**Wire-free robotic lawn mower: product brief**

**Who and why**
- Owners of gardens of about 1,000 m² who want a cut lawn without burying a boundary wire.
- We sell online and ship to the door. A machine that arrives broken, gets lost or lets in water comes back at our cost.

**What it must do**
- Cut 1,000 m² within two days of 12 daylight hours, beside houses and under trees.
- Cut at least 180 mm wide. Cutting height covers 35 to 60 mm and is changed without turning the machine over.
- Drive at 0.4 m/s or more and climb a 40 % slope.
- Run 2.5 hours on a charge, at 60 W on average.

**Size and mass**
- At most 750 x 520 x 350 mm and 15 kg, so that one courier can carry the carton.

**Safety and rough use**
- Meet the robotic mower standard EN 50636-2-107. Blades stop within 2 s of a lift or a press on the stop control.
- The stop control takes a 100 N push.
- The owner lifts the tail over a step by hand: 130 N.
- Running into a tree at full speed harms neither.
- Survives a 600 mm drop in its carton.

**Environment**
- Outdoors from April to October, 5 to 40 °C, full sun, wet grass. IP46; owners will hose it down.

**Must fit**
- Our existing charging dock: two sprung pins 54 mm apart, 119 mm above the ground, 10 N each, 25.2 V and 3 A.

**Service**
- Owners change blades, wheels, battery and outer cover at home with ordinary hand tools.

**Volume, cost and maker**
- 20,000 a year. A premium product: cost matters, but after returns.
- The maker is a plastics moulder with a press shop and hand assembly. Side actions in a mould need a good reason. Screws must be reachable with a straight driver.

## Design

**1. Turn the lawn into numbers**

A 210 mm cut at 0.46 m/s sweeps 0.21 × 0.46 × 9,000 s = 870 m² in 2.5 hours. I assume that half is lost to overlap and turning, which leaves about 430 m². Refilling 10 Ah at 3 A takes at least 3.3 hours, so two runs fit into 12 hours: about 860 m² a day.

The battery has 24 cells of size 18650, in six groups of four: 21.6 V × 10 Ah = 216 Wh. At 60 W that is 3.6 hours, which leaves room for ageing.

**2. Find the way without a wire**

Satellite positioning alone is cheapest, but houses and trees hide the sky. Cameras alone have little to hold on to in the middle of a plain lawn. I use both: a satellite antenna at the highest point, a front camera with depth, and two side cameras.

They share one teardrop module on the sloping lid. The antenna sits under a clear polycarbonate dome, and receiver and vision computer hang below its deck. The computer's 4 W go into a finned aluminium spreader. At an estimated 3 K/W it runs about 12 K above the inside air.

**3. Drive two rear wheels and let the nose swivel**

Four driven wheels would grip better. But two more gear motors at 0.81 kg each, and larger front wheels, would bring an estimated 13 kg to over 15 kg, and skid turns scrub the turf. Two driven wheels and two casters turn on the spot.

- **Torque:** at the 15 kg limit on 40 %, with a rolling drag of 0.1, the thrust is 147 × (0.371 + 0.093) = 68 N. On a 115 mm radius that is 3.9 Nm a wheel, against 4.5 Nm rated.
- **Motor:** 4.5 Nm at 38 rpm is 18 W at the wheel. A 30 W brushless motor with a 93:1 planetary gearbox covers it.
- **Bearings:** if one wheel carries all 147 N, its outer 6802 bearing sees 147 × 33.5 / 19 = 260 N. Makers rate it at 0.8 kN static or more.
- **Balance:** the battery sits 71 mm behind the axle, where it loads the driven wheels and offsets the cutter ahead of them.

**4. Cut with small blades that give way**

A rigid bar would pass every stone's blow to the spindle. Three thin blades swing on a disc instead. Their tips run at a radius of 78 + 27 = 105 mm, which gives the 210 mm cut. At 3,000 rpm each 2.6 g blade pulls with about 23 N, which holds it straight out.

An 80 W motor gives 0.25 Nm directly, without belt or gears. A toothed shield surrounds the tips with about 6 mm of air. Ramps on its front teeth lift the cutter over humps.

**5. Raise the cutter without a hole in the lid**

A knob on top would need a shaft through both the outer cover and the sealed lid. A motor inside needs neither.

The cutter slides on two 8 mm rods in 45 mm ball bushings. A Tr8x1.5 screw moves it from 30 to 70 mm at 2.4 mm/s. The screw's lead angle of about 4° lets it hold still without power. The drive is rated at 100 N, and the cutter weighs about 12 N. It rests on the nut, so it can ride up another 8 mm. At the highest setting the bushings then end 0.5 mm below the upper rod sockets. A rubber bellows closes the opening.

**6. Keep everything dry in one tub**

Separate sealed boxes would multiply seals and cable glands. One glass-filled polypropylene tub with a screwed lid holds boards, drives and lift. A 4 mm foam cord sits in a 2.7 mm groove and is squeezed by a third, under 17 screws. Lip seals close the wheel shafts and the spindle. The battery has its own pocket, open from below, so changing it leaves the lid shut.

**7. Let the outer cover feel bumps and lifts**

A rigid cover that relies on motor current would notice a tree only after pushing hard. Mine floats on four sprung ball posts.

- The springs give 7 N/mm together. On a 40 % slope the 2 kg cover pulls with 7 N and shifts 1 mm. A bump counts from 3 mm, or 21 N.
- At full speed 13 kg carries 1.4 J. The cover meets a rubber nose buffer after about 5 mm. The last 3 mm must take some 1.3 J, a mean of about 430 N.
- Upward, each post rises 8 mm on a plunger that carries a magnet. Sensors read it through the closed floor of its well, so no wire leaves the dry room.

**8. Make the stop simple to hit**

A broad red button rocks on two trunnions, and its magnet works two switches through a wall. A 100 N push on the middle of its front edge puts 100 × 40.5 / 34.7 / 2 = 58 N on each stop pin of the lid, not on the switches. The drivers brake first, and a relay then cuts the motor supply.

**9. Buy the precise parts, and keep leads short**

Motors, gearboxes, bearings, lead screw, cameras, receiver and cells are bought. The main board lies between the wheels with its plugs along the edges. A front board gathers the front sensors and the charging leads. The cutter's lead has a slack loop for its travel. The lid's leads have slack too, so the lid can stand on edge beside the open tub.

**Making 20,000 a year**

- **Moulded skin:** ASA for cover, panel and console, which stand in the sun; PP for the bumper. Slides form the charging slot, the cover's four lever slots and the bumper's comb.
- **Moulded structure:** PP-GF30 for tub, wheels and shield; PA6-GF30 for drive housings, motor cup, lift bridge and disc. Walls are mostly 3 mm with rounded inside corners. The tub's slides form two drive seats and the switch hole.
- **Rubber:** pressed EPDM for bellows, boots and sockets; silicone for the keys.
- **Metal:** progressive dies for contacts, forks and camera bracket; headed caster axles and stems; a die-cast disc hub.

**Assembly and service**

1. Fit switch, vent, handle and contacts to the tub, then drive units and casters.
2. Build the lift on the bench, lower it onto the rods and tie the bellows.
3. Add boards, sensors and the cased battery.
4. Build dome and console onto the lid, close the lid and test for leaks.
5. Fit the wheels, press the cover onto its four balls, and fit the bladed disc last.

The cover comes off upward, one corner at a time. Each ball holds an estimated 120 N. That is more than the 11 × 9.81 = 108 N that the mower weighs without its cover, so a plain pull would bring the mower up too. Each corner therefore has a 14 mm slot just above the lid's rim, two in the flanks and two in the tail. A large screwdriver reaches 50 mm in, stands on the lid and lifts the slot's upper edge. Gripped 200 mm from its tip, it takes 120 × 50 / 200 = 30 N, and a hand on the far side of the cover keeps the mower down. The slots cost three more slides in the cover's mould, which I accept for a cover that owners can change. Each wheel has one M6 bolt under a snap cap, each blade one screw, and the battery hatch eight.

**Check against the brief**

- **1,000 m² in two days:** about 1,700 m² by calculation; the overlap, and guidance under trees, are to be tested.
- **Cut width and height:** met, 210 mm and 30 to 70 mm, set by motor.
- **Speed:** met, 0.46 m/s at rated speed.
- **40 % slope:** torque met. Grip to be tested: the driven wheels need a friction of about 0.6, which wet grass may not give. If they slip, the tyres need deeper cleats or the axle more weight before release.
- **2.5 hours at 60 W:** met by capacity, 3.6 hours new.
- **Size:** met, about 663 x 460 x 310 mm over bumper, hub caps and dome.
- **Mass:** met on the estimate of 13 kg.
- **Standard and 2 s blade stop:** not met for a lift by the tail handle. It doesn't move the cover, so it must be read from wheel currents and the inertial sensor; the currents tell nothing while the wheels stand still, and the blades could still be turning under a raised tail. Before release, the handle needs a lift sensor of its own, which the model doesn't have. To be worked out is a sprung seat that lets the handle move far enough to be read through the tub's floor, carries 130 N and gives no false stops on rough ground. The rest is to be tested; I estimate 0.4 s for the disc once braking starts.
- **100 N on the stop, 130 N at the tail:** pins see 58 N each from a push in the middle, and one pin sees more from a push at a corner. The handle levers on the tub's rear edge and loads its front screws with about 57 N each. Both to be tested.
- **Full-speed bump, carton drop:** to be tested. First the buffer's rubber needs a hardness that takes the 1.3 J within 3 mm. The drop brings 13 × 9.81 × 0.6 = 77 J, and the carton and its padding aren't in the model yet.
- **IP46, sun and temperature:** to be tested. The inside air at 40 °C in full sun is still to be worked out, as lithium-ion cells usually charge only up to 45 °C.
- **Dock:** met for place; contacts are 54 mm apart, flat from 102.5 to 130.5 mm above the ground. Met for force, as 10 N bends a contact with 10 × 22.5 / (22 × 1.5² / 6) = 27 MPa, little for phosphor bronze, and for voltage, 6 × 4.2 = 25.2 V. Reach is open: the contacts lie about 24 mm behind the cover's nose and 36 mm behind the bumper's front, and the buyer must tell how far the pins stand out.
- **Home service:** met for blades, wheels and battery. For the cover met by calculation, with 30 N on a large screwdriver at each corner; to be tested with users.
- **Maker's limits:** met; slides form only openings and pockets that lie across a mould's pull, and each screw is driven straight in before another piece covers it.
- **Volume:** processes suit 20,000 a year. **Cost:** not costed; tools, bought parts and assembly must be priced before release.

Still open: wheels outside the cutter leave 125 mm uncut along a wall. The buyer must say whether owners may trim that strip beside the house; if not, the cutter has to reach further out.

A weak spot I accept: dome, windows and front camera are bonded, and are replaced as one module.

design.py (build123d, millimetres) builds the pieces and their assembly, and ends with product, the parts list, where each made piece names the folder of its shop programs. Its other words: bodies: what moves as one, the first standing still; joins: how the copies of a body hold; joints: a tree, each at 0 in the pose drawn; stops: copies that meet at the end of a range; loops: pins that close a linkage; couples: gears, screws, belts and cables; rolls: how it runs on the floor; springs: their two ends; cables: drawn only; order: each copy with the way it comes from, and how far; show: about six seconds of the product at work; along: threaded on before the wire is fixed; slings: cloth or cord fast to two bodies; bends: pressed aside as the other moves; yearly: how many are made in a year; spec: the ratings, loads, sizes and flows of such a product; drives: what moves each axis. Part 1 of 4:

FILE: design.py
"""Camera-guided robotic lawn mower: two driven rear wheels, two casters, one lifting blade disc and a floating shell.
The nose points to -X; the origin is on the ground under the middle of the rear axle."""
import functools
import math

from build123d import *


# ---- Moulding and screws
WALL = 3
COVE, MID_COVE, THIN_COVE, ROOT = WALL / 2, 1.2, 1, 0.7  # radii of the inside corners between walls of 3, 2.5 and 2, and at the roots of collars
SHUT_OFF = 5  # degrees off the pull, where the halves of a mould shut on each other
GASKET, GASKET_FREE = 1.3, 2  # closed-cell EPDM foam, squeezed by a third; collars at the screws set the gap
SCREWS = {2.2: (1.8, 2.6, 5), 2.9: (2.4, 3.4, 6.5), 3.5: (2.9, 4, 7.5), 4.2: (3.5, 4.6, 9)}  # pilot, clearance, boss

# ---- Skin: control net of the roof, one row of heights at ROOF_Y for each x
ROOF_Y = (0, 45, 85, 115, 140, 162, 183, 200, 213, 224, 234, 244)
ROOF = {
    -560: (92, 88, 80, 68, 57, 45, 31, 18, 7, -4, -14, -25),
    -525: (129, 125, 116, 105, 93, 80, 66, 53, 41, 30, 19, 7),
    -490: (161, 157, 148, 138, 128, 117, 104, 93, 83, 74, 65, 55),
    -455: (188, 183, 173, 165, 156, 148, 138, 128, 120, 112, 105, 97),
    -420: (204, 201, 193, 186, 178, 171, 162, 155, 148, 141, 134, 127),
    -375: (213, 211, 207, 200, 194, 189, 182, 175, 169, 163, 157, 150),
    -325: (219, 218, 214, 209, 203, 198, 191, 185, 179, 173, 168, 163),
    -275: (224, 223, 220, 215, 209, 202, 194, 185, 177, 169, 161, 152),
    -230: (229, 228, 224, 219, 213, 205, 194, 181, 168, 156, 145, 134),
    -188: (234, 233, 229, 224, 219, 210, 198, 180, 162, 145, 128, 110),
    -150: (238, 237, 234, 232, 234, 222, 204, 188, 168, 145, 119, 90),
    -115: (241, 241, 239, 242, 254, 244, 229, 217, 205, 190, 165, 129),
    -80: (245, 245, 245, 250, 268, 263, 256, 249, 241, 231, 211, 177),
    -45: (249, 249, 249, 256, 277, 277, 273, 268, 262, 252, 235, 208),
    -5: (254, 254, 253, 259, 277, 281, 279, 275, 269, 260, 244, 219),
    35: (260, 259, 257, 260, 273, 278, 277, 273, 266, 255, 237, 209),
    75: (265, 264, 262, 262, 273, 277, 274, 267, 258, 244, 221, 188),
    110: (265, 264, 263, 263, 266, 270, 266, 255, 241, 222, 195, 158),
    140: (256, 256, 255, 255, 256, 255, 248, 232, 213, 190, 161, 125),
    170: (232, 232, 231, 231, 230, 227, 217, 199, 177, 152, 122, 87),
    200: (195, 195, 194, 192, 190, 185, 174, 155, 133, 106, 78, 46),
}
# Control points of the flank at WAIST_Z: x, y, flare of the skirt, lean at 170 high, lean at 250 high
FLANK = ((-485, 0, 0, 3, 6), (-481, 44, 0, 3, 6), (-464, 92, 0, 3, 6), (-435, 134, 0, 3, 6), (-398, 172, 0, 3, 6),
         (-352, 196, 2, 3, 6), (-300, 197, 8, 3, 6), (-245, 196, 7, 2, 4), (-197, 197, 6, 2, 4), (-166, 201, 7, 2, 4),
         (-150, 212, 3, 3, 6), (-136, 222, 1, 4, 9), (-105, 224, 0, 2, 4), (-40, 225, 0, 2, 4), (40, 225, 0, 2, 4),
         (105, 225, 0, 2, 10), (150, 225, 0, 8, 36), (168, 203, 0, 12, 50), (170, 150, 0, 6, 28), (169, 75, 0, 4, 20), (169, 0, 0, 4, 20))
FLANK_LEVELS = (23, 33, 44, 56, 72, 92, 116, 144, 176, 210, 250, 295)
WAIST_Z, SKIRT_Z, TAIL_Z, CHIN_Z, CHIN_X = 90, 33, 118, 66, -338
ARCH_X, ARCH_Z, ARCH_HALF, ARCH_TOP = 8, 120, 134, 247
SILL, SILL_EDGE, SILL_COVE = ((-284, 208), (-205, 213), (-137, 222)), 2, (12.5, 5)
SEAM = ((-466, 0), (-456, 48), (-433, 90), (-398, 126), (-355, 148), (-305, 154), (-250, 152), (-200, 153), (-160, 163), (-120, 175),
        (-70, 177), (-20, 175), (15, 179), (44, 189), (64, 184), (69, 164), (74, 130), (83, 80), (88, 0))
OPENING = ((-434, 0), (-425, 29), (-400, 52), (-351, 73), (-291, 81), (-225, 82), (-160, 78), (-96, 74), (-40, 75), (15, 75),
           (45, 69), (60, 48), (64, 0))
PANEL_WALL, PANEL_GAP, SEAM_GAP, LIP_W = 3, 0.3, 0.6, 15
PANEL_SCREWS = ((-400, 102), (-335, 128), (-215, 128), (-90, 135), (20, 155))
SLOT_HALF, SLOT_Z, SLOT_HEIGHT, SLOT_CHAMFER = 57, 119, 26, 1.5
TAIL_RIBS, TAIL_RIB_X, RIB_Z = (150, 175), 152, (200, 132)
TAIL_STOPS, SIDE_STOPS = (30, 90), (-290, -260, -230)
LEVER_X, LEVER_Y, LEVER_SLOT = -275, 120, (14, 14)  # between the ribs of the flanks and of the tail
BUMPER_STAND, BUMPER_WALL, BUMPER_TOP, BUMPER_EDGE, BUMPER_END = 10, 2.5, 92, 85, -287
BUMPER_LOW, BUMPER_FOOT = 26, Plane(Location((-495, 0, SKIRT_Z), (0, 1.5, 0)))  # the foot falls toward the ends
COMB_PITCH, COMB_SLOTS, COMB_SLOT, COMB_TOP, COMB_END_R = 12.7, 21, 7.6, 63, 8
BUMPER_STATIONS = (0, 3.45, 4.55)  # screw places along the flank's control points

# ---- The slope of the hood; dome, camera and console are drawn in this frame (u along it, y, w above it)
SLOPE_ANGLE, SLOPE_X, SLOPE_Z = 7, -60, 222
SLOPE = Location((SLOPE_X, 0, SLOPE_Z), (0, -SLOPE_ANGLE, 0))
EGG = ((-367, 0), (-362, 17), (-346, 43), (-302, 66), (-223, 79), (-143, 64), (-82, 42), (-44, 24), (-29, 10), (-24, 0))  # control points: u, half width
EGG_AXIS, EGG_HEIGHT, EGG_HALF = -15, 131, 74
DECK_W, DOME_WALL, DOME_FLANGE = 62, 2.5, 9
DOME_LAND, DOME_COLLAR, CONSOLE_COLLAR, HATCH_COLLAR = 5, 6.2, 5.4, 7.5
DOME_SCREWS, TAIL_SCREW = ((-322, 57), (-215, 78.5), (-118, 59)), (-53, 13)
LEDGE_W, FACET_U = 14, -339
POD_U, POD_W, POD_HEIGHT, POD_TOP, POD_BOTTOM = -360, 47, 26, 61, 54
DUCT_U, BRACKET_T, BRACKET_U = -351.5, 2, -343
FOOT_SCREW_U, FOOT_SCREW_Y, CAMERA_SCREW_Y = DUCT_U, 12, 16
EYE_U, EYE_W, EYE_Y = -276, 46, 36
MAST_U, ANTENNA_W, COAX_U, COAX_D = -219, 95, -184, 7
LAMP_U, LAMP_W, LENS_W = -44, 13, 12
COMPUTER_U, COMPUTER_W, COMPUTER_HOLES = -190, 34, (78, 49)
RECEIVER_U, RECEIVER_W, RECEIVER_HOLES = -283, 48, (38, 38)
COLLAR_W = (GASKET + 2.5, GASKET + 5.5)
RAIN_U, RAIN_Y, RAIN_W = -26, 3.5, -8
CONSOLE_U, CONSOLE_HALF, CONSOLE_W, CONSOLE_WALL, PARTITION_U = (-13, 116), 57, 17.5, 2.2, 59
CONSOLE_SCREWS, DRY_ROOM_U = ((-5, 27), (66, 48), (106, 46)), 62.5
DISPLAY_U, DISPLAY_SIZE = 23, (39, 51)
KEY_U, KEY_Y, KEY_PITCH, KEY_SIZE, KEY_PROUD = 23, 42, 12.7, (8.5, 9), 1.2
KEY_WEB, KEY_LAND, MAT_T, MAT_SQUEEZED, KEY_FENCE, KEY_SWITCH, KEY_GAP = (10.6, 11), 2, 1, 0.8, 2, 5, 0.3
PANEL_BOARD_W, PANEL_BOARD_U, PANEL_BOARD_HALF = 6.4, (-0.5, 56.5), 50
PANEL_BOARD_SCREWS = ((4, 29), (48, 29))
STOP_U, STOP_SIZE, STOP_W = 87.5, (46, 64), 26.5
STOP_PIVOT, TRUNNION_R, STOP_MAGNET, STOP_TAB_U, STOP_TAB, STOP_SPRING_U, STOP_TRAVEL = (105, 8), 2.75, (71, 10.5), 71.5, 2.4, 87, 5.8

# ---- Drive wheels, drawn along their axis with the outer face at 0
WHEEL_R, AXLE_Z, WHEEL_Y, WHEEL_WIDTH = 115, 114.7, 225, 50
TREAD_R, DRUM_R, RIM_R, CLEATS, CLEAT_PHASE = 105, 99.5, 97, 16, -5
WEB_Z, COVER_SCREW_R, CAP_D, CAP_BEAD, SPOKE_WIDTH, GROOVE_R, GROOVE = -16, 88, 62, 29, 40, 63, (35, 9)
HEX_AF, HEX_LENGTH, HEX_END, COVER_LEAD_IN = 12, 25, -5, 1.2
SEAT_Y, SEAT_BORE, SEAT_SCREWS = 160, 48, (70, 30)
GEARBOX_D, GEARBOX_LENGTH, GEARBOX_PCD, DRIVE_MOTOR_LENGTH, DRIVE_RATIO = 42, 52, 36, 50, 93
HOUSING_FLANGE, HOUSING_LENGTH, HOUSING_BEARINGS = 3.5, 33, (4, 23)

# ---- Chassis
TUB = ((-440, 50), (-372, 146), (128, 146))
TUB_R, TUB_DRAFT, SUMP_Z, DECK_Z, RIM_Z, SUMP_X, FLANGE = 30, 1.5, 45, 98, 152, -54, 21
FLOOR_Z, LID_Z, CORD_D, CORD_SEAT, CORD_OUT = DECK_Z + WALL, RIM_Z + WALL, 4, 2.7, 4.5
LID_SCREWS = ((-454, 0), (-417.5, 106), (-335, 160), (-245, 160), (-155, 160), (-62, 160), (62, 160), (129, 147), (142, 60))
HOOD = ((-437, 34), (-352, 93), (104, 93))
LID_GAP, LID_SKIRT, LID_SLOT, SHRINK_SCATTER = 1.5, 2, 4.8, 0.003
LID_RIM = FLANGE + LID_GAP + LID_SKIRT
BUFFER_X, BUFFER_WIDTH, BUFFER_PEG = -472, 44, (-456, 14)
MOUNTS, MOUNT_SCREW, WELL_DEPTH = ((-290, 122), (52, 122)), 18, 22
MOUNT_BEND, MOUNT_BALL, SHELL_LIFT, SHELL_FLOAT = 18, 43, 8, 8
SOCKET_HOLE, SOCKET_CUP, SOCKET_Z = 15, 29, LID_Z + MOUNT_BALL - 3
BUMP_AT, BUMP_MAGNET_Z, SENSOR_HEIGHT, SENSOR_AIR, SENSOR_SCREW = (-250, 125), LID_Z + 5, 8.8, 0.7, 10
WELL_Z = LID_Z - WELL_DEPTH - 2
BUMP_SENSOR_Z, LIFT_SENSOR_Z = (z - SENSOR_AIR - SENSOR_HEIGHT for z in (RIM_Z, WELL_Z))
BATTERY_X, CELL_PITCH, CELL_GRID, CELL_Z, POCKET, POCKET_Z = 71, 20, (4, 6), 47.8, (87, 127), 128
CASE_WALL, CASE_TOP = 1.6, 122.8
PACK = tuple(n * CELL_PITCH + 2.6 for n in CELL_GRID)
HATCH_SIDE, HATCH_END_SCREWS = 52, ((35, 74), (71, 74), (107, 74))
HATCH_SCREWS = (*HATCH_END_SCREWS, (BATTERY_X - HATCH_SIDE, 0), (BATTERY_X + HATCH_SIDE, 0))
HANDLE_SCREWS, HANDLE_LEG, HANDLE_KNEE, HANDLE_X, HANDLE_Z = ((84, 108), (112, 108)), (22, 12), 130, 167, (60, 75)
MAIN_BOARD_Z, MAIN_BOARD_X, MAIN_BOARD_HALF = 146, (-75, 53), 76
MAIN_BOARD_SCREWS = ((-67, 0), (-67, 62), (36, 0), (36, 54))
FRONT_BOARD_Z, FRONT_BOARD_X, FRONT_BOARD_HALF = 124, (-340, -280), 134
FRONT_BOARD_SCREWS = ((-332, 30), (-288, 30), (-310, 102))
CONTACT_X, CONTACT_Y, CONTACT_FACE, CONTACT_T, STUD_Z, STUD_SEAT = -418, 27, -459, 1.5, DECK_Z + 6, 1.15
MAIN_SOCKETS = {"battery": (46, 22), "switch": (46, -22), "left drive": (0, -68), "right drive": (0, 68), "blade": (-66, -28), "lift": (-66, 20), "home": (-66, 44),
                "front": (-44, 68), "computer": (-48, -68), "panel": (30, -68), "dome": (-33, -68), "left lift sensor": (47, -44), "right lift sensor": (47, 44)}
FRONT_SOCKETS, PANEL_SOCKET_U, DISPLAY_SOCKET_U = {"main": (-288, 68), "charge": (-332, 0), "bump": (-287, 94)}, 28, 12
SWITCH_Y, SWITCH_Z, VENT_AT, DOME_VENT_U = -88, 96, (-15, 60), -140

# ---- Casters
CASTER_X, CASTER_Y, CASTER_R, CASTER_WIDTH, TRAIL, CASTER_DROP = -358, 129, 38, 41, 15, 10
TOWER_Z, CROWN_Z, FORK_T, FORK_GAP = 126, 87, 2.5, CASTER_WIDTH + 4  # the fork leaves the wheel room to swell in wet grass

# ---- Cutter and lift; the cutter's pieces are drawn from the blades' plane up
CUTTER_X, CUT_HEIGHT, CUT_RANGE, DECK_FLOAT = -185, 50, (30, 70), 8
DISC_R, BLADE_PIVOT_R, BLADE, BLADE_T, BLADE_EYE, HUB_PCD = 86, 78, (35, 18), 0.6, 8, 28
DISC_Z, SHIELD_Z, CUP_Z, MOTOR_Z, CARRIER_Z = 1.2, 14, 16.5, 27.5, 100
SHIELD_R, SHIELD_FOOT, SHIELD_PCD, COLLAR_D, COLLAR_Z = 114, -3, 56, 82, 110
RAMP_HEEL, RAMP_TIP, RAMP_ANGLES = (SHIELD_R + 2, SHIELD_FOOT), (SHIELD_R + 18, SHIELD_FOOT + 14), range(125, 236, 10)
CUTTER_PCD, MOTOR_PILOT, SPINDLE_D, SPINDLE_SEAL = 40, (22, 2), 10, 7
GUIDE_RODS, BRIDGE_POSTS, BRIDGE_Z, ROD_D, ROD_LENGTH, ROD_SEAT, ROD_FLOAT = (-155, 58), (-100, 34), 191, 8, 100, 3, 0.6
BUSH_D, BUSH_LENGTH, BUSH_Z, BUSH_GRIP, SLEEVE_TOP = 15, 45, 74.5, 14, 112.5  # LM8LUU
SCREW_X, LEAD, PEDESTAL_Z, NUT_PINS = -119, 1.5, 126.5, 8
SCREW_BEARINGS = (PEDESTAL_Z - 7, BRIDGE_Z - 5)
GEAR_MODULE, PINION_TEETH, GEAR_TEETH, GEAR_Z, PINION_HUB = 1, 24, 30, 197, 2.6
LIFT_MOTOR_X = SCREW_X + GEAR_MODULE * (PINION_TEETH + GEAR_TEETH) / 2
HOME_AT = (-140, 26)


# ======== Shapes that many pieces use
def tan(degrees):
    return math.tan(math.radians(degrees))


def both(points):
    """Places on one side and their mirror images."""
    return [(x, s * y) for x, y in points for s in ((-1, 1) if y else (1,))]


def corners(length, width, x=0, y=0):
    return [(x + i * length / 2, y + j * width / 2) for i in (-1, 1) for j in (-1, 1)]


def circle(radius, count, start=0):
    return [(radius * math.cos(a), radius * math.sin(a)) for a in (math.radians(start + 360 * k / count) for k in range(count))]


def closed(half):
    """A clockwise outline from its +Y half, nose first."""
    return [*half, *((x, -y) for x, y, *_ in reversed(half) if y)]


def side_view(profile):
    """A polygon in the XZ plane; a third number in a point is the radius of that corner."""
    with BuildSketch(Plane.XZ) as s:
        Polygon(*(point[:2] for point in profile), align=None)
        for x, z, radius in (point for point in profile if any(point[2:])):
            fillet(s.vertices().sort_by_distance((x, z))[0], radius)
    return s.sketch


def turned(*profile):
    """A solid of revolution about Z through (radius, height) points."""
    with BuildPart() as p:
        revolve(side_view(profile), Axis.Z)
    return p.part


def peg(d, z0, z1, draft=0.0):
    """A round post or hole, d across at z0, that narrows toward z1 by the draft."""
    return turned((0, z0), (d / 2, z0), (d / 2 - abs(z1 - z0) * tan(draft), z1), (0, z1))


def ring(outer, inner, z0, z1, draft=0.0):
    """A tube whose wall thins toward z1 by the draft."""
    lean = abs(z1 - z0) * tan(draft)
    return turned((inner / 2, z0), (outer / 2, z0), (outer / 2 - lean, z1), (inner / 2 + lean, z1))


def rooted(d, tip, floor, draft):
    """A post, d across at its tip, that runs into the floor under it with a radius."""
    foot = d / 2 + (tip - floor) * tan(draft)
    return turned((0, floor - 1), (foot + 2, floor - 1), (foot + 2, floor), (foot, floor, MID_COVE), (d / 2, tip), (0, tip))


def boss(size, root, tip):
    return peg(SCREWS[size][2], tip, root, -0.7)


def pilot(size, mouth, floor):
    return peg(SCREWS[size][0], mouth, floor, 0.7)


def clearance(size, z0, z1):
    return peg(SCREWS[size][1], z0, z1)


def rounded(outline, radius, grow, z):
    """A clockwise polygon with round corners, grown outward, as a face at height z."""
    points = []
    for a, b, c in zip(outline[-1:] + outline[:-1], outline, outline[1:] + outline[:1]):
        m, n = ((Vector(q) - Vector(p)).normalized().rotate(Axis.Z, 90) for p, q in ((a, b), (b, c)))
        points.append(Vector(*b, z) + (m + n) * (grow / (1 + m.dot(n))))
    face = Face(Wire.make_polygon(points))
    return face.fillet_2d(radius + grow, face.vertices()) if radius else face


def slab(outline, radius, z0, z1, grow=0.0, draft=0.0):
    """A rounded polygon, grown by `grow` at z0, that narrows toward z1 by the draft."""
    foot = rounded(list(outline), radius, grow, z0)
    if not draft:
        return Solid.extrude(foot, (0, 0, z1 - z0))
    head = rounded(list(outline), radius, grow - abs(z1 - z0) * tan(draft), z1)
    return Solid.make_loft([foot.outer_wire(), head.outer_wire()], ruled=True)


def rectangle(length, width, x=0, y=0):
    return [(x - length / 2, y + width / 2), (x + length / 2, y + width / 2), (x + length / 2, y - width / 2), (x - length / 2, y - width / 2)]


def pad(length, width, radius, z0, z1, draft=0.0, at=(0, 0)):
    return slab(rectangle(length, width, *at), radius, z0, z1, 0, draft)


def rib(a, b, root, tip, thickness=1.8):
    way = Vector(b) - Vector(a)
    place = Location((Vector(a) + Vector(b)) / 2, math.degrees(math.atan2(way.Y, way.X)))
    return place * pad(way.length, thickness, 0, root, tip, 0.6)


def across(profile, half):
    """A side view (x, z) drawn out across the mower."""
    with BuildPart() as p:
        extrude(side_view(profile), half, both=True)
    return p.part


def softened(solid, end, radius):
    """The solid with the edges of its foot (end 0) or its head (end -1) rounded."""
    return solid.fillet(radius, solid.edges().group_by(Axis.Z)[end])


def circles(edges, z0, z1):
    """The round edges between two heights, the smallest first."""
    return edges.filter_by(GeomType.CIRCLE).filter_by_position(Axis.Z, z0 - 0.01, z1 + 0.01).sort_by(SortBy.RADIUS)


def bearing_seat(d, mouth, floor):
    """The room for a bearing or bush in a moulding: eight crush ribs with a lead-in hold it 0.2 tight."""
    r, lead_in = d / 2, mouth + math.copysign(0.6, floor - mouth)
    with BuildPart() as p:
        add(peg(d + 0.2, floor, mouth, -0.6))
        with PolarLocations(0, 8):
            add(across([(r + 0.3, mouth), (r - 0.1, lead_in), (r - 0.1, floor), (r + 1, floor), (r + 1, mouth)], 0.75), mode=Mode.SUBTRACT)
    return p.part


def loop(points):
    return Wire([Edge.make_spline([Vector(p) for p in points], periodic=True)])


def grown(points, by):
    """A closed clockwise run of points, moved outward."""
    return [Vector(b) + (Vector(c) - Vector(a)).normalized().rotate(Axis.Z, 90) * by
            for a, b, c in zip(points[-1:] + points[:-1], points, points[1:] + points[:1])]


@functools.cache
def fine(half):
    """A smooth closed outline through the points of its half, as a close run of points."""
    curve = loop(closed(half))
    return [curve @ (k / 100) for k in range(100)]


def blend(controls, t):
    """The point at t on the cubic B-spline of these control vectors, taken as a closed run."""
    k, f = math.floor(t), t % 1
    weights = ((1 - f) ** 3, 3 * f ** 3 - 6 * f * f + 4, -3 * f ** 3 + 3 * f * f + 3 * f + 1, f ** 3)
    return sum((controls[(k + i - 1) % len(controls)] * (w / 6) for i, w in enumerate(weights)), Vector())


def slope_z(x, w=0):
    return SLOPE_Z + (x - SLOPE_X) * tan(SLOPE_ANGLE) + w / math.cos(math.radians(SLOPE_ANGLE))


def on_slope(u, y, w):
    return (SLOPE * Pos(u, y, w)).position


# ======== Skin
ROOF_NET = [[Vector(x, s * y, z) for s, part in ((-1, slice(None, 0, -1)), (1, slice(None))) for y, z in zip(ROOF_Y[part], row[part])] for x, row in ROOF.items()]


@functools.cache
def roof_points():
    """Points of the roof with their normals."""
    def point(s, t):
        return blend([blend(row, t) if abs(i - s) < 3 else Vector() for i, row in enumerate(ROOF_NET)], s)

    def normal(s, t):
        return (point(s + 0.01, t) - point(s - 0.01, t)).cross(point(s, t + 0.01) - point(s, t - 0.01)).normalized()

    rows, columns = (range(2, 2 * n - 3) for n in (len(ROOF_NET), len(ROOF_NET[0])))
    return [[(point(i / 2, j / 2), normal(i / 2, j / 2)) for j in columns] for i in rows]


@functools.cache
def roof_face(depth):
    return Face.make_surface_from_array_of_points([[p - n * depth for p, n in row] for row in roof_points()], tol=0.02, min_deg=3, max_deg=3)


@functools.cache
def under_roof(depth):
    """All that lies more than `depth` under the roof."""
    return Solid.extrude(roof_face(depth), (0, 0, -320))


@functools.cache
def roof_z(x, y):
    return roof_face(0).find_intersection_points(Axis((x, y, 0), (0, 0, 1)))[0][0].Z


@functools.cache
def flank_controls(z):
    rows = [*FLANK, *((x, -y, *rest) for x, y, *rest in FLANK[-2:0:-1])]
    plan, t = [Vector(x, y) for x, y, *_ in rows], (z - WAIST_Z) / 80
    outward = [q - p for p, q in zip(plan, grown(plan, 1))]
    lean = [low * t + (high - 2 * low) * max(t, 0) ** 3 / 8 - flare * math.exp((SKIRT_Z - z) / 13) for _, _, flare, low, high in rows]
    return [p - n * by for p, n, by in zip(plan, outward, lean)]


def flank_point(t, z, out=0.0, controls=None):
    """The point of the flank at station t and height z, or `out` outside it."""
    controls = controls or flank_controls(z)
    way = (blend(controls, t + 0.01) - blend(controls, t - 0.01)).normalized()
    return blend(controls, t) + way.rotate(Axis.Z, 90) * out + Vector(0, 0, z)


def flank_line(z, out, controls=None):
    count = 4 * (len(FLANK) - 1)
    points = [flank_point((k + count / 2) / 2, z, out, controls) for k in range(count)]
    return Wire([Edge.make_spline(points, periodic=True, parameters=list(range(count + 1)))])


@functools.cache
def within_flank(depth):
    return Solid.make_loft([flank_line(z, -depth) for z in FLANK_LEVELS])


def stretches(points, count=10):
    """A smooth closed line through the points, in several edges."""
    line = loop(points).edge()
    return Wire([line.trim(k / count, (k + 1) / count) for k in range(count)])


def column(half, grow):
    return Solid.extrude(Face(stretches([p + Vector(0, 0, 150) for p in grown(fine(half), grow)])), (0, 0, 150))


def cup(x, y, d, z0, z1, draft=1.5):
    """A round that widens upward, to meet the roof."""
    return Solid.make_loft([loop([(x + u, y + v, z) for u, v in circle(d / 2 + (z - z0) * tan(draft), 12)]) for z in (z0, z1)], ruled=True)


def funnel(grow, draft):
    """The opening in the top panel, with draft, from the foot of its lip up."""
    levels = [loop([Vector(p.X, p.Y, slope_z(p.X, w)) for p in grown(fine(OPENING), grow + (w - LIP_W) * tan(draft))]) for w in ((LIP_W - 3, 60) if not grow else (LIP_W, 50))]
    return Solid.make_loft(levels, ruled=True)


def shell_hem(grow=0.0):
    """What is cut from the foot of the shell: wheel arches, the tail and the chin behind the bumper."""
    front, rear = ARCH_X - ARCH_HALF - grow, ARCH_X + ARCH_HALF + grow
    with BuildPart() as p:
        with BuildSketch(Plane.XZ):
            with BuildLine():
                Polyline((rear, TAIL_Z + grow), (185, TAIL_Z + grow), (195, 0), (-520, 0), (-510, CHIN_Z + grow), (CHIN_X + grow, CHIN_Z + grow),
                         (CHIN_X + 14 + grow, SKIRT_Z), (front - 10, SKIRT_Z), (front - 4, SKIRT_Z + 4), (front, TAIL_Z))
                rise = ARCH_TOP + grow - ARCH_Z
                Spline((front, TAIL_Z), *[(ARCH_X - (ARCH_HALF + grow) * c, ARCH_Z + rise * s) for c, s in circle(1, 12)[1:6]], (rear, TAIL_Z + grow),
                       tangents=((0.05, 1), (0.1, -1)))
            make_face()
        extrude(amount=245, both=True)
        add(pad(2 * ARCH_HALF + 20, 300, 0, 150, 260, 0, (ARCH_X, 0)), mode=Mode.SUBTRACT)
    return p.part


def shell_cups(share):
    """The sunk seats of the panel's screws, the sockets and the bump magnets; share 0 is their hollow, 1 their outside."""
    cups = []
    for x, y in both(PANEL_SCREWS):
        floor = roof_z(x, y) - 14
        cups.append(cup(x, y, 9 + 5 * share, floor - WALL * share, floor + 24))
    for x, y in both(MOUNTS):
        cups.append(cup(x, y, SOCKET_CUP - 5 * (1 - share), SOCKET_Z - WALL * share, roof_z(x, y) + 12))
    for x, y in both([BUMP_AT]):
        cups.append(cup(x, y, 8.05 + 4.4 * share, BUMP_MAGNET_Z - 1.8 * share, roof_z(x, y) + 12, 1))
    return cups


def shell_room(share=1.0):
    """The room under the shell; with a share of 0.5 it reaches to the middle of the wall."""
    seat = PANEL_WALL + PANEL_GAP
    with BuildPart() as p:
        add(within_flank(WALL * share))
        add(under_roof(WALL * share), mode=Mode.INTERSECT)
        add(column(SEAM, SEAM_GAP + WALL * share) - under_roof(seat + 2.6 * share), mode=Mode.SUBTRACT)
        add(shell_cups(share), mode=Mode.SUBTRACT)
    return p.part


NOSE = Plane((-500, 0, SLOT_Z), x_dir=(0, 1, 0), z_dir=(1, 0, 0))


def bumper_screws():
    return [flank_point(s * t, CHIN_Z + WALL, 3.9) for t in BUMPER_STATIONS for s in ((-1, 1) if t else (1,))]


def bumper_lugs():
    """Feet on the chin that the bumper is screwed to."""
    lugs = []
    for t in BUMPER_STATIONS:
        for s in (-1, 1) if t else (1,):
            lugs.append(Location(flank_point(s * t, CHIN_Z, 2.4), (0, 0, (flank_point(s * t, CHIN_Z, 1) - flank_point(s * t, CHIN_Z)).get_signed_angle(Vector(1, 0, 0))))
                        * pad(8.4, 8.4, 2, 0, WALL))
    return lugs


def shell_ribs():
    """Ribs in the tail and the flanks. Those that face the lid's rim end the shell's float on it."""
    reach = LID_RIM + SHELL_FLOAT - (RIB_Z[0] - RIM_Z + 5) * tan(0.6)
    tail, side = (size + reach for size in TUB[-1])
    ribs = [rib((x, y), (175, y), *RIB_Z, 2.5) for x, y in both([(TAIL_RIB_X, y) for y in TAIL_RIBS] + [(tail, y) for y in TAIL_STOPS])]
    return ribs + [rib((x, s * side), (x, s * 200), *RIB_Z, 2.5) for x in SIDE_STOPS for s in (-1, 1)]


def shell_sills():
    """The ledges that the flanks curl out into, between bumper and wheel arches."""
    width, height = SILL_COVE
    with BuildPart() as p:
        with BuildLine(Plane.XY.offset(SKIRT_Z)) as edge:
            ThreePointArc(*SILL)
        start, way = edge.line @ 0, edge.line % 0
        with BuildSketch(Plane(start, x_dir=way.rotate(Axis.Z, 90), z_dir=way)):
            with BuildLine():
                Polyline((-width, height), (-width, -1), (0.1, -1), (0, SILL_EDGE))
                TangentArc((0, SILL_EDGE), (-width, height), tangent=(-1, 0.05))
            make_face()
        sweep(path=edge.line)
        mirror(about=Plane.XZ)
    return p.part


def lever_slots():
    """A slot near each ball post: a large screwdriver stands on the lid and lifts the shell by the slot's upper edge."""
    slot, z = pad(*LEVER_SLOT, 2, 0, 28), LID_Z + 6
    return ([Plane((LEVER_X, s * 176, z), x_dir=(1, 0, 0), z_dir=(0, s, 0)) * slot for s in (-1, 1)]
            + [Plane((148, s * LEVER_Y, z), x_dir=(0, 1, 0), z_dir=(1, 0, 0)) * slot for s in (-1, 1)])


def make_shell():
    with BuildPart() as p:
        add(within_flank(0))
        add(under_roof(0), mode=Mode.INTERSECT)
        add(NOSE * pad(2 * SLOT_HALF + 0.4, SLOT_HEIGHT + 0.4, 4.2, 0, 45), mode=Mode.SUBTRACT)
        nose = p.faces().sort_by(SortBy.AREA)[-1]
        chamfer(nose.inner_wires()[0].edges(), SLOT_CHAMFER)
        add(shell_sills())
        add(shell_room() - shell_ribs(), mode=Mode.SUBTRACT)
        add(shell_cups(0), mode=Mode.SUBTRACT)
        add(column(SEAM, SEAM_GAP) - under_roof(PANEL_WALL + PANEL_GAP), mode=Mode.SUBTRACT)
        add(column(OPENING, 6), mode=Mode.SUBTRACT)
        add(shell_hem(), mode=Mode.SUBTRACT)
        add(lever_slots(), mode=Mode.SUBTRACT)
        add(bumper_lugs())
        with Locations([(q.X, q.Y) for q in bumper_screws()]):
            add(clearance(2.9, CHIN_Z - 1, CHIN_Z + WALL + 1), mode=Mode.SUBTRACT)
        with Locations(both(PANEL_SCREWS)):
            add(peg(4.6, 160, 280), mode=Mode.SUBTRACT)
        with Locations(both(MOUNTS)):
            add(peg(SOCKET_HOLE, SOCKET_Z - WALL - 1, SOCKET_Z + 1), mode=Mode.SUBTRACT)
    return p.part


def make_top_panel():
    with BuildPart() as p:
        add(column(SEAM, 0))
        add(under_roof(PANEL_WALL), mode=Mode.SUBTRACT)
        add(funnel(2, 1))
        for x, y in both(PANEL_SCREWS):
            add(cup(x, y, SCREWS[3.5][2], roof_z(x, y) - 14, roof_z(x, y) + 8, 0.7))
        add(under_roof(0), mode=Mode.INTERSECT)
        add(funnel(0, 1), mode=Mode.SUBTRACT)
        add([Pos(x, y) * pilot(3.5, roof_z(x, y) - 14, roof_z(x, y) - 3.3) for x, y in both(PANEL_SCREWS)], mode=Mode.SUBTRACT)
    return p.part


def bumper_body(inset, foot=BUMPER_LOW):
    """The bumper's outside, or the room `inset` within it: an upright band, a sloping ledge and ends that fall away."""
    plan = flank_controls(WAIST_Z)
    ledge = (BUMPER_TOP - BUMPER_EDGE) / BUMPER_STAND
    edge = BUMPER_EDGE - inset * (math.hypot(1, ledge) - ledge)
    stand = BUMPER_STAND - inset
    with BuildPart() as p:
        add(Solid.make_loft([flank_line(foot, stand + (edge - foot) * tan(1.2), plan), flank_line(edge, stand, plan), flank_line(edge + 12 * ledge, stand - 12, plan)], ruled=True))
        with BuildSketch(Plane.XZ) as s:
            shoulder = (BUMPER_END - 20 - inset * 0.8, BUMPER_TOP - 3 - inset)
            Polygon((-520, 0), (BUMPER_END + 12 - inset, 0), shoulder, (-400, BUMPER_TOP + 8 - inset), (-520, BUMPER_TOP + 8 - inset), align=None)
            fillet(s.vertices().sort_by_distance(shoulder)[0], 34 - inset)
        extrude(amount=240, both=True, mode=Mode.INTERSECT)
    return p.part


COMB = [(k - (COMB_SLOTS - 1) / 2) * COMB_PITCH for k in range(COMB_SLOTS)]


def comb_slots():
    with BuildPart() as p:
        with BuildSketch(Plane.YZ.offset(-520)) as s:
            with Locations([(y, BUMPER_LOW) for y in COMB]):
                Trapezoid(COMB_SLOT + 1.7, COMB_TOP - BUMPER_LOW, 88.5, align=(Align.CENTER, Align.MIN))
            fillet(s.vertices().group_by(Axis.Y)[-1], 2)
            for side in (-1, 1):  # the band's rounded foot beside the comb
                edge, low = side * (COMB[-1] + COMB_SLOT / 2), SKIRT_Z - 2.5
                with BuildLine():
                    Polyline((edge, low + COMB_END_R), (edge, BUMPER_LOW), (edge + side * COMB_END_R, BUMPER_LOW), (edge + side * COMB_END_R, low))
                    RadiusArc((edge + side * COMB_END_R, low), (edge, low + COMB_END_R), side * COMB_END_R)
                make_face()
        extrude(amount=110)
    return p.part


def make_bumper():
    with BuildPart() as room:
        add(bumper_body(BUMPER_WALL, BUMPER_LOW - 2))
        add([pad(100, 3.6, 0, BUMPER_TOP + 5, BUMPER_LOW - 3, 0.55, (-465, y + COMB_PITCH / 2)) for y in [COMB[0] - COMB_PITCH, *COMB]], mode=Mode.SUBTRACT)
        for q in bumper_screws():
            post = peg(7.8, CHIN_Z + WALL, BUMPER_TOP + 5, -0.6) if abs(q.Y) > 1 else pad(7.8, 6, 0, CHIN_Z + WALL, BUMPER_TOP + 5, -0.6)
            add(Pos(q.X, q.Y) * post, mode=Mode.SUBTRACT)
    with BuildPart() as p:
        add(bumper_body(0))
        add(room.part, mode=Mode.SUBTRACT)
        add(Solid.extrude(Face(flank_line(SKIRT_Z + 0.5, 0.7)), (0, 0, -12)), mode=Mode.SUBTRACT)
        add(within_flank(-0.3) & pad(1200, 600, 0, SKIRT_Z + 0.5, 120), mode=Mode.SUBTRACT)
        split(bisect_by=BUMPER_FOOT, keep=Keep.TOP)
        add(comb_slots(), mode=Mode.SUBTRACT)
        with Locations([(q.X, q.Y) for q in bumper_screws()]):
            add(pilot(2.9, CHIN_Z, BUMPER_EDGE), mode=Mode.SUBTRACT)
    return p.part


def make_slot_bezel():
    with BuildPart() as p:
        add(NOSE * pad(2 * SLOT_HALF + 8, SLOT_HEIGHT + 8, 7, 0, 60))
        add(within_flank(WALL + 0.15), mode=Mode.INTERSECT)
        add(NOSE * pad(2 * SLOT_HALF, SLOT_HEIGHT, 4, 33, 5, 0.6))
        add(within_flank(SLOT_CHAMFER), mode=Mode.INTERSECT)
        add(within_flank(WALL + 2.4), mode=Mode.SUBTRACT)
        add(NOSE * pad(2 * SLOT_HALF - 3.4, SLOT_HEIGHT - 3.4, 2.6, 5, 60, 0.6), mode=Mode.SUBTRACT)
    return p.part


# ======== Dome, cameras and antenna (in the frame of the slope)
@functools.cache
def egg(depth):
    """The teardrop of dome and base, or the room `depth` within it."""
    controls = [Vector(q) for q in closed(EGG)]
    ways = [(blend(controls, k / 2 + 0.01) - blend(controls, k / 2 - 0.01)) * 25 for k in range(2 * len(EGG) - 1)]
    points = [blend(controls, k / 2) + way.normalized().rotate(Axis.Z, -90) * depth for k, way in enumerate(ways)]
    line = Edge.make_spline(points, [ways[0], ways[-1]], parameters=list(range(len(points))), scale=False)
    half = Solid.revolve(Face(Wire([line, Edge.make_line(line @ 1, line @ 0)])), 180, Axis.X)
    return half.transform_geometry(Matrix([[1, 0, 0, 0], [0, 1, 0, 0], [0, 0, (EGG_HEIGHT - depth) / (EGG_HALF - depth), EGG_AXIS], [0, 0, 0, 1]]))


def layer(w0, w1):
    return pad(900, 500, 0, w0, w1)


@functools.cache
def egg_outline(depth, w):
    """Where the teardrop meets the level w, as a clockwise run of points."""
    curve = (egg(depth) & layer(w, 200)).faces().sort_by(Axis.Z)[0].outer_wire()
    points = [Vector((curve @ (k / 90)).X, (curve @ (k / 90)).Y) for k in range(90)]
    return points if sum(a.cross(b).Z for a, b in zip(points, points[1:] + points[:1])) < 0 else points[::-1]


def egg_plate(depth, w, grow, w0, w1):
    return Solid.extrude(Face(loop([q + Vector(0, 0, w0) for q in grown(egg_outline(depth, w), grow)])), (0, 0, w1 - w0))


def make_dome():
    with BuildPart() as p:
        add(egg(0))
        add(layer(DECK_W, 200), mode=Mode.INTERSECT)
        add(egg(DOME_WALL), mode=Mode.SUBTRACT)
    return p.part


def eye_frame(side):
    """Z looks out of the flank from the floor of the side camera's pocket."""
    return Plane((EYE_U, side * EYE_Y, EYE_W), x_dir=(-side, 0, 0), z_dir=(0, side, 0))


def nose_step(inset):
    return across([(-400, LEDGE_W - inset), (FACET_U + inset, LEDGE_W - inset, MID_COVE + inset), (FACET_U + inset + 1, 100), (-400, 100)], 100)


def base_room():
    with BuildPart() as p:
        add(egg(WALL))
        add(layer(0.5, DECK_W - 2.5), mode=Mode.INTERSECT)
        fillet(p.edges().group_by(Axis.Z)[-1], COVE)
        add(nose_step(2.5), mode=Mode.SUBTRACT)
        fillet(p.edges(Select.NEW), MID_COVE)
        with Locations([(EYE_U, s * (EYE_Y + 27.5)) for s in (-1, 1)]):
            add(pad(45, 60, 4, 70, EYE_W - 15, 1), mode=Mode.SUBTRACT)
        fillet(p.edges(Select.NEW), THIN_COVE)
        with Locations(both([TAIL_SCREW])):  # these screws draw the lid up to the gasket's tail
            add(boss(3.5, 35, 0), mode=Mode.SUBTRACT)
    return p.part


def make_dome_base():
    with BuildPart() as p:
        add(egg(0))
        add(layer(GASKET + 1, DECK_W), mode=Mode.INTERSECT)
        add(nose_step(0), mode=Mode.SUBTRACT)
        add(egg_plate(0, GASKET, DOME_FLANGE, GASKET, GASKET + 2.5))
        fillet(p.edges(Select.NEW), MID_COVE)
        add(egg_plate(DOME_WALL, DECK_W + 2, -0.3, DECK_W - 1, DECK_W + 2) - egg_plate(DOME_WALL, DECK_W + 2, -2, DECK_W - 2, DECK_W + 3))
        with Locations(both(DOME_SCREWS)):
            add([boss(3.5, GASKET + 1, 12), peg(DOME_COLLAR, 0, GASKET + 1)])
        with Locations(both([TAIL_SCREW])):
            add(boss(3.5, GASKET + 1, 0))
        add(base_room(), mode=Mode.SUBTRACT)
        with Locations(both(DOME_SCREWS)):
            add(pilot(3.5, 0, 10.6), mode=Mode.SUBTRACT)
        with Locations(both([TAIL_SCREW])):
            add(pilot(3.5, 0, 21), mode=Mode.SUBTRACT)
        for side in (-1, 1):
            add(eye_frame(side) * softened(pad(37, 24, 2.5, 0, 40, -1), 0, THIN_COVE), mode=Mode.SUBTRACT)
            add([eye_frame(side) * Pos(x, 0) * boss(2.2, -1, 6) for x in (-14, 14)])
            add([eye_frame(side) * Pos(x, 0) * pilot(2.2, 6, -0.5) for x in (-14, 14)] + [eye_frame(side) * peg(8, 1, -3.3)], mode=Mode.SUBTRACT)
        for u, w, holes, size in ((COMPUTER_U, COMPUTER_W, COMPUTER_HOLES, 3.5), (RECEIVER_U, RECEIVER_W, RECEIVER_HOLES, 2.9)):
            with Locations(corners(*holes, u)):
                add(boss(size, DECK_W - 2, w))
                add(pilot(size, w, DECK_W - 2.5), mode=Mode.SUBTRACT)
        with Locations((MAST_U, 0)):
            add(clearance(3.5, DECK_W - 3, DECK_W + 1), mode=Mode.SUBTRACT)
        with Locations((MAST_U - 7, 0), (DOME_VENT_U, 0)):
            add(peg(3, DECK_W - 3, DECK_W + 1), mode=Mode.SUBTRACT)
        with Locations((COAX_U, 0)):
            add(pad(2 * COAX_D + 2, COAX_D + 1, COAX_D / 2, DECK_W - 3, DECK_W + 1), mode=Mode.SUBTRACT)
        with Locations((DUCT_U, 0)):
            add(peg(DUCT_TUBE[0] + 0.1, LEDGE_W - 3, LEDGE_W + 1), mode=Mode.SUBTRACT)
        with Locations(both([(FOOT_SCREW_U, FOOT_SCREW_Y)])):
            add(peg(3.4, LEDGE_W - 3, LEDGE_W + 1), mode=Mode.SUBTRACT)
        with Locations((LAMP_U, 0)):
            add(peg(9, 5, 50, -0.6), mode=Mode.SUBTRACT)
        with Locations(both([(RAIN_U, RAIN_Y)])):
            add(peg(3.4, 0, 5), mode=Mode.SUBTRACT)
    return p.part


def make_dome_gasket():
    """It bears on a narrow land at the flange's rim, so that it doesn't bow the lid between the screws; eyes surround screws and rain pins."""
    eyes = [Pos(at) * peg(DOME_COLLAR + 7, -1, 3) for at in both([*DOME_SCREWS, (RAIN_U, RAIN_Y)])]
    with BuildPart() as p:
        add(egg_plate(0, GASKET, DOME_FLANGE + 2.7, 0, GASKET_FREE))
        add(egg_plate(0, GASKET, DOME_FLANGE - DOME_LAND, -1, 3) - eyes, mode=Mode.SUBTRACT)
        with Locations(both(DOME_SCREWS)):
            add(peg(DOME_COLLAR + 0.3, -1, 3), mode=Mode.SUBTRACT)
        with Locations(both([(RAIN_U, RAIN_Y)])):
            add(peg(3.3, -1, 3), mode=Mode.SUBTRACT)
    return p.part


def side_window(side):
    frame = eye_frame(side)
    outline = [(side * u, w) for u, w in ((-27, 14.5), (27, 14.5), (50, 3), (52, -15), (-28, -17))][::side]
    with BuildPart() as p:
        add(frame * slab(outline, 4, -18, 45))
        add(egg(-1.5), mode=Mode.INTERSECT)
        add(egg(-0.15), mode=Mode.SUBTRACT)
        add(frame * pad(22, 21, 2, -18, 50), mode=Mode.SUBTRACT)
    return p.part


def make_left_window():
    return side_window(-1)


def make_right_window():
    with BuildPart() as p:
        add(make_left_window())
        mirror(about=Plane.XZ, mode=Mode.REPLACE)
    return p.part


def make_status_lens():
    with BuildPart() as p:
        add(across([(LAMP_U - 15, LENS_W), (0, LENS_W), (0, 50), (LAMP_U - 3, 50)], 40))
        add(egg(-1.6), mode=Mode.INTERSECT)
        add(egg(-0.15), mode=Mode.SUBTRACT)
        add(Pos(LAMP_U, 0) * peg(8.2, LAMP_W + 1, 50, -1) & egg(-0.8))
        add(Pos(LAMP_U, 0) * peg(5.3, LAMP_W + 1, LAMP_W + 9.5, 0.8), mode=Mode.SUBTRACT)
    return p.part


def make_rain_collar():
    with BuildPart() as p:
        add(egg_plate(0, GASKET, DOME_FLANGE, *COLLAR_W))
        add(egg_plate(0, GASKET, 0.3, 0, 10), mode=Mode.SUBTRACT)
        add(pad(60, 100, 0, 0, 12, 0, (-42, 0)), mode=Mode.INTERSECT)
        with Locations(both([(RAIN_U, RAIN_Y)])):
            add(peg(3, 0, 10), mode=Mode.SUBTRACT)
    return p.part


POD = Plane((POD_U, 0, POD_W), x_dir=(0, 1, 0), z_dir=(1, 0, 0))
POD_FACE = [(-POD_TOP / 2, POD_HEIGHT / 2), (POD_TOP / 2, POD_HEIGHT / 2), (POD_BOTTOM / 2, -POD_HEIGHT / 2), (-POD_BOTTOM / 2, -POD_HEIGHT / 2)]


def hood_notch():
    """The way of duct and bracket through the hood's floor; its edges lean, so that the tool shuts there at an angle."""
    with BuildPart() as p:
        for front, half, radius in ((DUCT_U - 4.5, 4.5, 4), (BRACKET_U - 0.5, 21.5, 0)):
            add(slab(closed([(front, half), (front + 30, half + 30 * tan(SHUT_OFF))]), radius, POD_W - 16, POD_W - 9))
    return p.part


def make_camera_hood():
    with BuildPart() as p:
        add(POD * slab(POD_FACE, 6, 0, 42, 0, -1))
        add(POD * softened(slab(POD_FACE, 6, 1.5, 43, -1.5, -1), 0, ROOT), mode=Mode.SUBTRACT)
        add([POD * Pos(y, POD_HEIGHT / 2 - 1.4) * pad(1.2, 1.4, 0, 1, 16, 0.6) for y in (-23, -19, 19, 23)])
        add(egg(-0.5) - nose_step(-0.5), mode=Mode.SUBTRACT)
        add(hood_notch(), mode=Mode.SUBTRACT)
    return p.part


def make_front_camera():
    depth = BRACKET_U - POD_U
    with BuildPart() as p:
        add(POD * slab(POD_FACE, 6, 1.6, depth, -2.2))
        add([POD * Pos(y, h) * peg(d, 1, 2.8) for y, h, d in ((13, 0, 13), (-18, 3, 5), (-18, -4, 4))], mode=Mode.SUBTRACT)
        add(POD * pad(7, 8, 1, 1, 2.8, 0, (-2, 0)), mode=Mode.SUBTRACT)
        add([POD * Pos(y, 0) * peg(d, 2, 3) for y, d in ((13, 8), (-2, 4))])
        add([POD * Pos(y, 0) * peg(3, depth - 6, depth) for y in (-CAMERA_SCREW_Y, CAMERA_SCREW_Y)], mode=Mode.SUBTRACT)
        add(Pos(DUCT_U, 0) * peg(DUCT_TUBE[0] + 0.1, POD_W - 14, POD_W - 8), mode=Mode.SUBTRACT)
    return p.part


BRACKET_WIDTH, BRACKET_TOE, BRACKET_TOP, BRACKET_HOLE, CLINCH_HOLE = 42, -358.5, POD_W + 7, 8.2, 4.2


def make_camera_bracket():
    with BuildPart() as p:
        with BuildSketch(Plane.XZ) as s:
            back = BRACKET_U + BRACKET_T
            Polygon((BRACKET_TOE, LEDGE_W), (back, LEDGE_W), (back, BRACKET_TOP), (BRACKET_U, BRACKET_TOP), (BRACKET_U, LEDGE_W + BRACKET_T),
                    (BRACKET_TOE, LEDGE_W + BRACKET_T), align=None)
            fillet(s.vertices().sort_by_distance((back, LEDGE_W))[0], 2 * BRACKET_T)
            fillet(s.vertices().sort_by_distance((BRACKET_U, LEDGE_W + BRACKET_T))[0], BRACKET_T)
        extrude(amount=BRACKET_WIDTH / 2, both=True)
        add([POD * Pos(y, 0) * peg(3.4, 10, 30) for y in (-CAMERA_SCREW_Y, CAMERA_SCREW_Y)], mode=Mode.SUBTRACT)
        with Locations(both([(FOOT_SCREW_U, FOOT_SCREW_Y)])):
            add(peg(CLINCH_HOLE, LEDGE_W - 1, LEDGE_W + 3), mode=Mode.SUBTRACT)
        with Locations((DUCT_U, 0)):
            add(peg(BRACKET_HOLE, LEDGE_W - 1, LEDGE_W + 3), mode=Mode.SUBTRACT)
    return p.part


DUCT_TUBE, DUCT_LENGTH = (8, 6), 28  # the bore passes the camera's four-way JST SH plug, 5 x 2.8


def make_camera_duct():
    return ring(*DUCT_TUBE, 0, DUCT_LENGTH)

def make_side_camera():
    with BuildPart() as p:
        add(pad(20, 19, 2, 3, 15))
        add(pad(34, 7, 3, 6, 7.6))
        add(turned((0, 15), (7, 15), (7, 19), (6, 20), (4.5, 20), (4.5, 19), (0, 20)))
        with Locations((-14, 0), (14, 0)):
            add(clearance(2.2, 5, 9), mode=Mode.SUBTRACT)
    return p.part


def make_mast():
    with BuildPart() as p:
        add(pad(20, 14, 3, 0, 11, 2))
        add(pad(16.4, 10.4, 1.5, 0, 9.2, 2), mode=Mode.SUBTRACT)
        add(peg(6.6, 10, 0, 0.6))
        add(peg(4.4, 10, ANTENNA_W + 5 - DECK_W, 0.6))
        add(Pos(-7, 0) * peg(2.8, -2, 10, -1))
        add(pilot(3.5, 0, 9), mode=Mode.SUBTRACT)
    return p.part


def make_antenna():
    with BuildPart() as p:
        with BuildSketch(Plane.XZ):
            with BuildLine():
                Polyline((21, 8.5), (22, 8.5), (22, 11), (19, 12.5), (17, 12.5), (17, 14.5), (0, 15.5), (0, 5), (2, 5), (2, 0), (5, 0))
                ThreePointArc((5, 0), (14, 2.6), (21, 8.5))
            make_face()
        revolve(axis=Axis.Z)
    return p.part


def make_vision_computer():
    with BuildPart() as p:
        add(pad(COMPUTER_HOLES[0] + 8, COMPUTER_HOLES[1] + 8, 3, -1.6, 0))
        add(pad(24, 24, 0, -4, -1.6))
        with Locations((-30, 0), (30, 0)):
            add(pad(7, 34, 0, 0, 6))
        add(pad(22, 14, 0, 0, 2.5))
        with Locations(corners(*COMPUTER_HOLES)):
            add(peg(7, -4, -1))
            add(clearance(3.5, -5, 1), mode=Mode.SUBTRACT)
    return p.part


SPREADER_LENGTH, SPREADER_T, FINS, FIN, FIN_PITCH = 104, 2, 9, (1.6, 18), COMPUTER_HOLES[1] / 5


def make_heat_spreader():
    """A black finned extrusion, about 3 K/W into the air that the dome base shares with the shaded tub."""
    with BuildPart() as p:
        with BuildSketch(Plane.YZ):
            Rectangle((FINS - 1) * FIN_PITCH + FIN[0], SPREADER_T, align=(Align.CENTER, Align.MIN))
            with GridLocations(FIN_PITCH, 0, FINS, 1):
                Rectangle(*FIN, align=(Align.CENTER, Align.MAX))
        extrude(amount=SPREADER_LENGTH / 2, both=True)
        with Locations(corners(*COMPUTER_HOLES)):
            add(clearance(3.5, -1, 3), mode=Mode.SUBTRACT)
    return p.part


def make_receiver():
    with BuildPart() as p:
        add(pad(RECEIVER_HOLES[0] + 7, RECEIVER_HOLES[1] + 7, 2, -1.6, 0))
        add(pad(22, 17, 0, -4, -1.6))
        add(pad(6, 12, 0, 0, 6, 0, (18, 0)))
        add(pad(5, 14, 0, -6, -1.6, 0, (18, 0)))
        with Locations(corners(*RECEIVER_HOLES)):
            add(clearance(2.9, -2, 1), mode=Mode.SUBTRACT)
    return p.part


# ======== Console and stop button (in the frame of the slope)
CONSOLE = rectangle(CONSOLE_U[1] - CONSOLE_U[0], 2 * CONSOLE_HALF, sum(CONSOLE_U) / 2)
KEYS = [(k - 1.5) * KEY_PITCH for k in range(4)]
CONSOLE_ROOF, KEY_MAT = CONSOLE_W - CONSOLE_WALL, (KEYS[-1] - KEYS[0] + KEY_WEB[0] + 2 * KEY_LAND, KEY_WEB[1] + 2 * KEY_LAND)
KEY_RIM = rectangle(*KEY_MAT)
TRUNNION_Y = STOP_SIZE[1] / 2 + 4


def console_body(inset):
    with BuildPart() as p:
        add(slab(CONSOLE, 13, GASKET - inset, CONSOLE_W - inset, -inset, 3))
        front = CONSOLE_U[0] + inset * 0.5
        add(across([(front - 2, 9 - inset), (front + 12, 23 - inset), (front - 2, 23)], 70), mode=Mode.SUBTRACT)
    return p.part


def make_console():
    with BuildPart() as room:
        add(console_body(CONSOLE_WALL))
        add(rib((PARTITION_U, -60), (PARTITION_U, 60), CONSOLE_W, -2, 2.2), mode=Mode.SUBTRACT)
        fillet(room.faces().filter_by(lambda face: face.normal_at().Z > 0.5).edges(), THIN_COVE)
        with Locations(both(CONSOLE_SCREWS)):
            add(boss(2.9, CONSOLE_W, -2), mode=Mode.SUBTRACT)
        with Locations(both(PANEL_BOARD_SCREWS)):
            add(boss(2.2, CONSOLE_W, PANEL_BOARD_W + 1.6), mode=Mode.SUBTRACT)
        with Locations(both([(KEY_U, KEY_Y)])):  # fences round the keypads
            add(slab(KEY_RIM, 2, CONSOLE_ROOF + 0.5, CONSOLE_ROOF - KEY_FENCE, 2.1) - slab(KEY_RIM, 2, 0, 20, 0.2), mode=Mode.SUBTRACT)
        with Locations(both([(STOP_PIVOT[0] + s * (TRUNNION_R + 2.35), TRUNNION_Y) for s in (-1, 1)])):
            add(pad(4, 3, 0, CONSOLE_W, 5, 0.6), mode=Mode.SUBTRACT)
        with Locations(both([(STOP_PIVOT[0], TRUNNION_Y)])):
            add(pad(8, 2.6, 0, CONSOLE_W, STOP_PIVOT[1] + TRUNNION_R + 0.45, 0.6), mode=Mode.SUBTRACT)
    with BuildPart() as p:
        add(console_body(0))
        add(room.part, mode=Mode.SUBTRACT)
        add(pad(STOP_SIZE[0] + 3.2, STOP_SIZE[1] + 1.6, 5, CONSOLE_ROOF - 0.1, 20, 0, (STOP_U - 0.7, 0)), mode=Mode.SUBTRACT)
        add(pad(DISPLAY_SIZE[0] + 0.4, DISPLAY_SIZE[1] + 0.4, 1.2, CONSOLE_W - 1, 20, 0, (DISPLAY_U, 0)), mode=Mode.SUBTRACT)
        add(pad(DISPLAY_SIZE[0] - 5, DISPLAY_SIZE[1] - 5, 1, 14, 20, 0, (DISPLAY_U, 0)), mode=Mode.SUBTRACT)
        with Locations(both([(KEY_U + k, KEY_Y) for k in KEYS])):
            add(pad(KEY_SIZE[0] + 0.6, KEY_SIZE[1] + 0.6, 1.8, 14, 20), mode=Mode.SUBTRACT)
        with Locations(both(CONSOLE_SCREWS)):
            add(peg(CONSOLE_COLLAR, 0, GASKET + 1))
            add(pilot(2.9, 0, 12.5), mode=Mode.SUBTRACT)
        with Locations(both(PANEL_BOARD_SCREWS)):
            add(pilot(2.2, PANEL_BOARD_W, CONSOLE_ROOF), mode=Mode.SUBTRACT)
        with Locations(both([(DRY_ROOM_U + 8, CONSOLE_HALF)])):  # drains at the low end of the stop button's well
            add(pad(16, 8, 0, 0, GASKET + 4, 1), mode=Mode.SUBTRACT)
    return p.part


def make_console_gasket():
    """It seals the dry room only; the stop button's well stands clear of the lid and drains all round."""
    with BuildPart() as p:
        add(slab(CONSOLE, 13, 0, GASKET_FREE, 1))
        split(bisect_by=Plane.YZ.offset(DRY_ROOM_U), keep=Keep.BOTTOM)
        add(pad(PARTITION_U - 4, 2 * CONSOLE_HALF - 10, 6, -1, 3, 0, (PARTITION_U / 2 - 1, 0)), mode=Mode.SUBTRACT)
        with Locations(both(CONSOLE_SCREWS[:1])):
            add(peg(CONSOLE_COLLAR + 0.3, -1, 3), mode=Mode.SUBTRACT)
    return p.part


def make_keypad():
    """Each key hangs in a thin web, and its pip ends just over its switch, which clicks after 0.25."""
    with BuildPart() as p:
        add(slab(KEY_RIM, 2, -MAT_T, 0))
        with Locations([(k, 0) for k in KEYS]):
            add(pad(*KEY_WEB, 2, -MAT_T, -0.5), mode=Mode.SUBTRACT)
            add([pad(*KEY_SIZE, 1.5, 0, CONSOLE_WALL + KEY_PROUD, 2), pad(*KEY_SIZE, 1.5, 0, -MAT_T)])
            add(peg(4, -MAT_T, PANEL_BOARD_W + 1.6 + KEY_SWITCH + KEY_GAP - CONSOLE_ROOF, 3))
    return p.part


def make_key_frame():
    """Welded onto the console's fence, it squeezes the keypad's mat against the roof all round every key."""
    with BuildPart() as p:
        add([slab(KEY_RIM, 2, -KEY_FENCE, -MAT_SQUEEZED, 0.1), slab(KEY_RIM, 2, -KEY_FENCE, -KEY_FENCE - 1.5, 2.1)])
        with Locations([(k, 0) for k in KEYS]):
            add(pad(*KEY_WEB, 2, -5, 0), mode=Mode.SUBTRACT)
    return p.part


def make_display():
    with BuildPart() as p:
        add(pad(*DISPLAY_SIZE, 1, -1, 0))
        add(pad(DISPLAY_SIZE[0] - 6, DISPLAY_SIZE[1] - 6, 1, -4, -1))
    return p.part


def make_stop_button():
    foot = STOP_PIVOT[1]
    with BuildPart() as p:
        add(pad(*STOP_SIZE, 4.5, foot, STOP_W, 1.5, (STOP_U, 0)))
        fillet(p.edges().group_by(Axis.Z)[-1], 2)
        add(softened(pad(STOP_SIZE[0] - 4, STOP_SIZE[1] - 4, 2.5, foot, STOP_W - 2.2, 1.5, (STOP_U, 0)), -1, THIN_COVE), mode=Mode.SUBTRACT)
        with Locations([Location((STOP_PIVOT[0], s * (TRUNNION_Y - 1), foot), (90, 0, 0)) for s in (-1, 1)]):
            Cylinder(TRUNNION_R, 9)
        with Locations(both([(STOP_TAB_U, TRUNNION_Y - 2)])):  # the tabs that stop it under the console and on the lid's pins
            add(pad(STOP_TAB, 6, 0, foot, CONSOLE_ROOF, 0.6))
        with Locations((STOP_MAGNET[0], 0)):  # the magnet's post
            add(peg(11, foot, STOP_W - 1, -0.6))
            add([peg(8.1, STOP_MAGNET[1] + 5, foot, -0.6), peg(7, STOP_MAGNET[1] + 5, STOP_W - 2.2, 0.6)], mode=Mode.SUBTRACT)
        with Locations((STOP_SPRING_U, 0)):
            add(ring(8, 5, STOP_W - 1, STOP_W - 6, 1))
    return p.part


def make_panel_board():
    with BuildPart() as p:
        add(pad(PANEL_BOARD_U[1] - PANEL_BOARD_U[0], 2 * PANEL_BOARD_HALF, 3, 0, 1.6, 0, (sum(PANEL_BOARD_U) / 2, 0)))
        with Locations(both(PANEL_BOARD_SCREWS)):
            add(peg(2.7, -1, 3), mode=Mode.SUBTRACT)
    return p.part


# ======== Drive wheels (along their axis, the outer face at z = 0)
def drum_body():
    with BuildPart() as p:
        add(peg(2 * DRUM_R, 2 - WHEEL_WIDTH, -2, 0.6))
        with PolarLocations(DRUM_R - 0.5, CLEATS):  # keys for the tread
            add(pad(4.4, 2.6, 0, 2 - WHEEL_WIDTH, -6, 0.6))
    return p.part
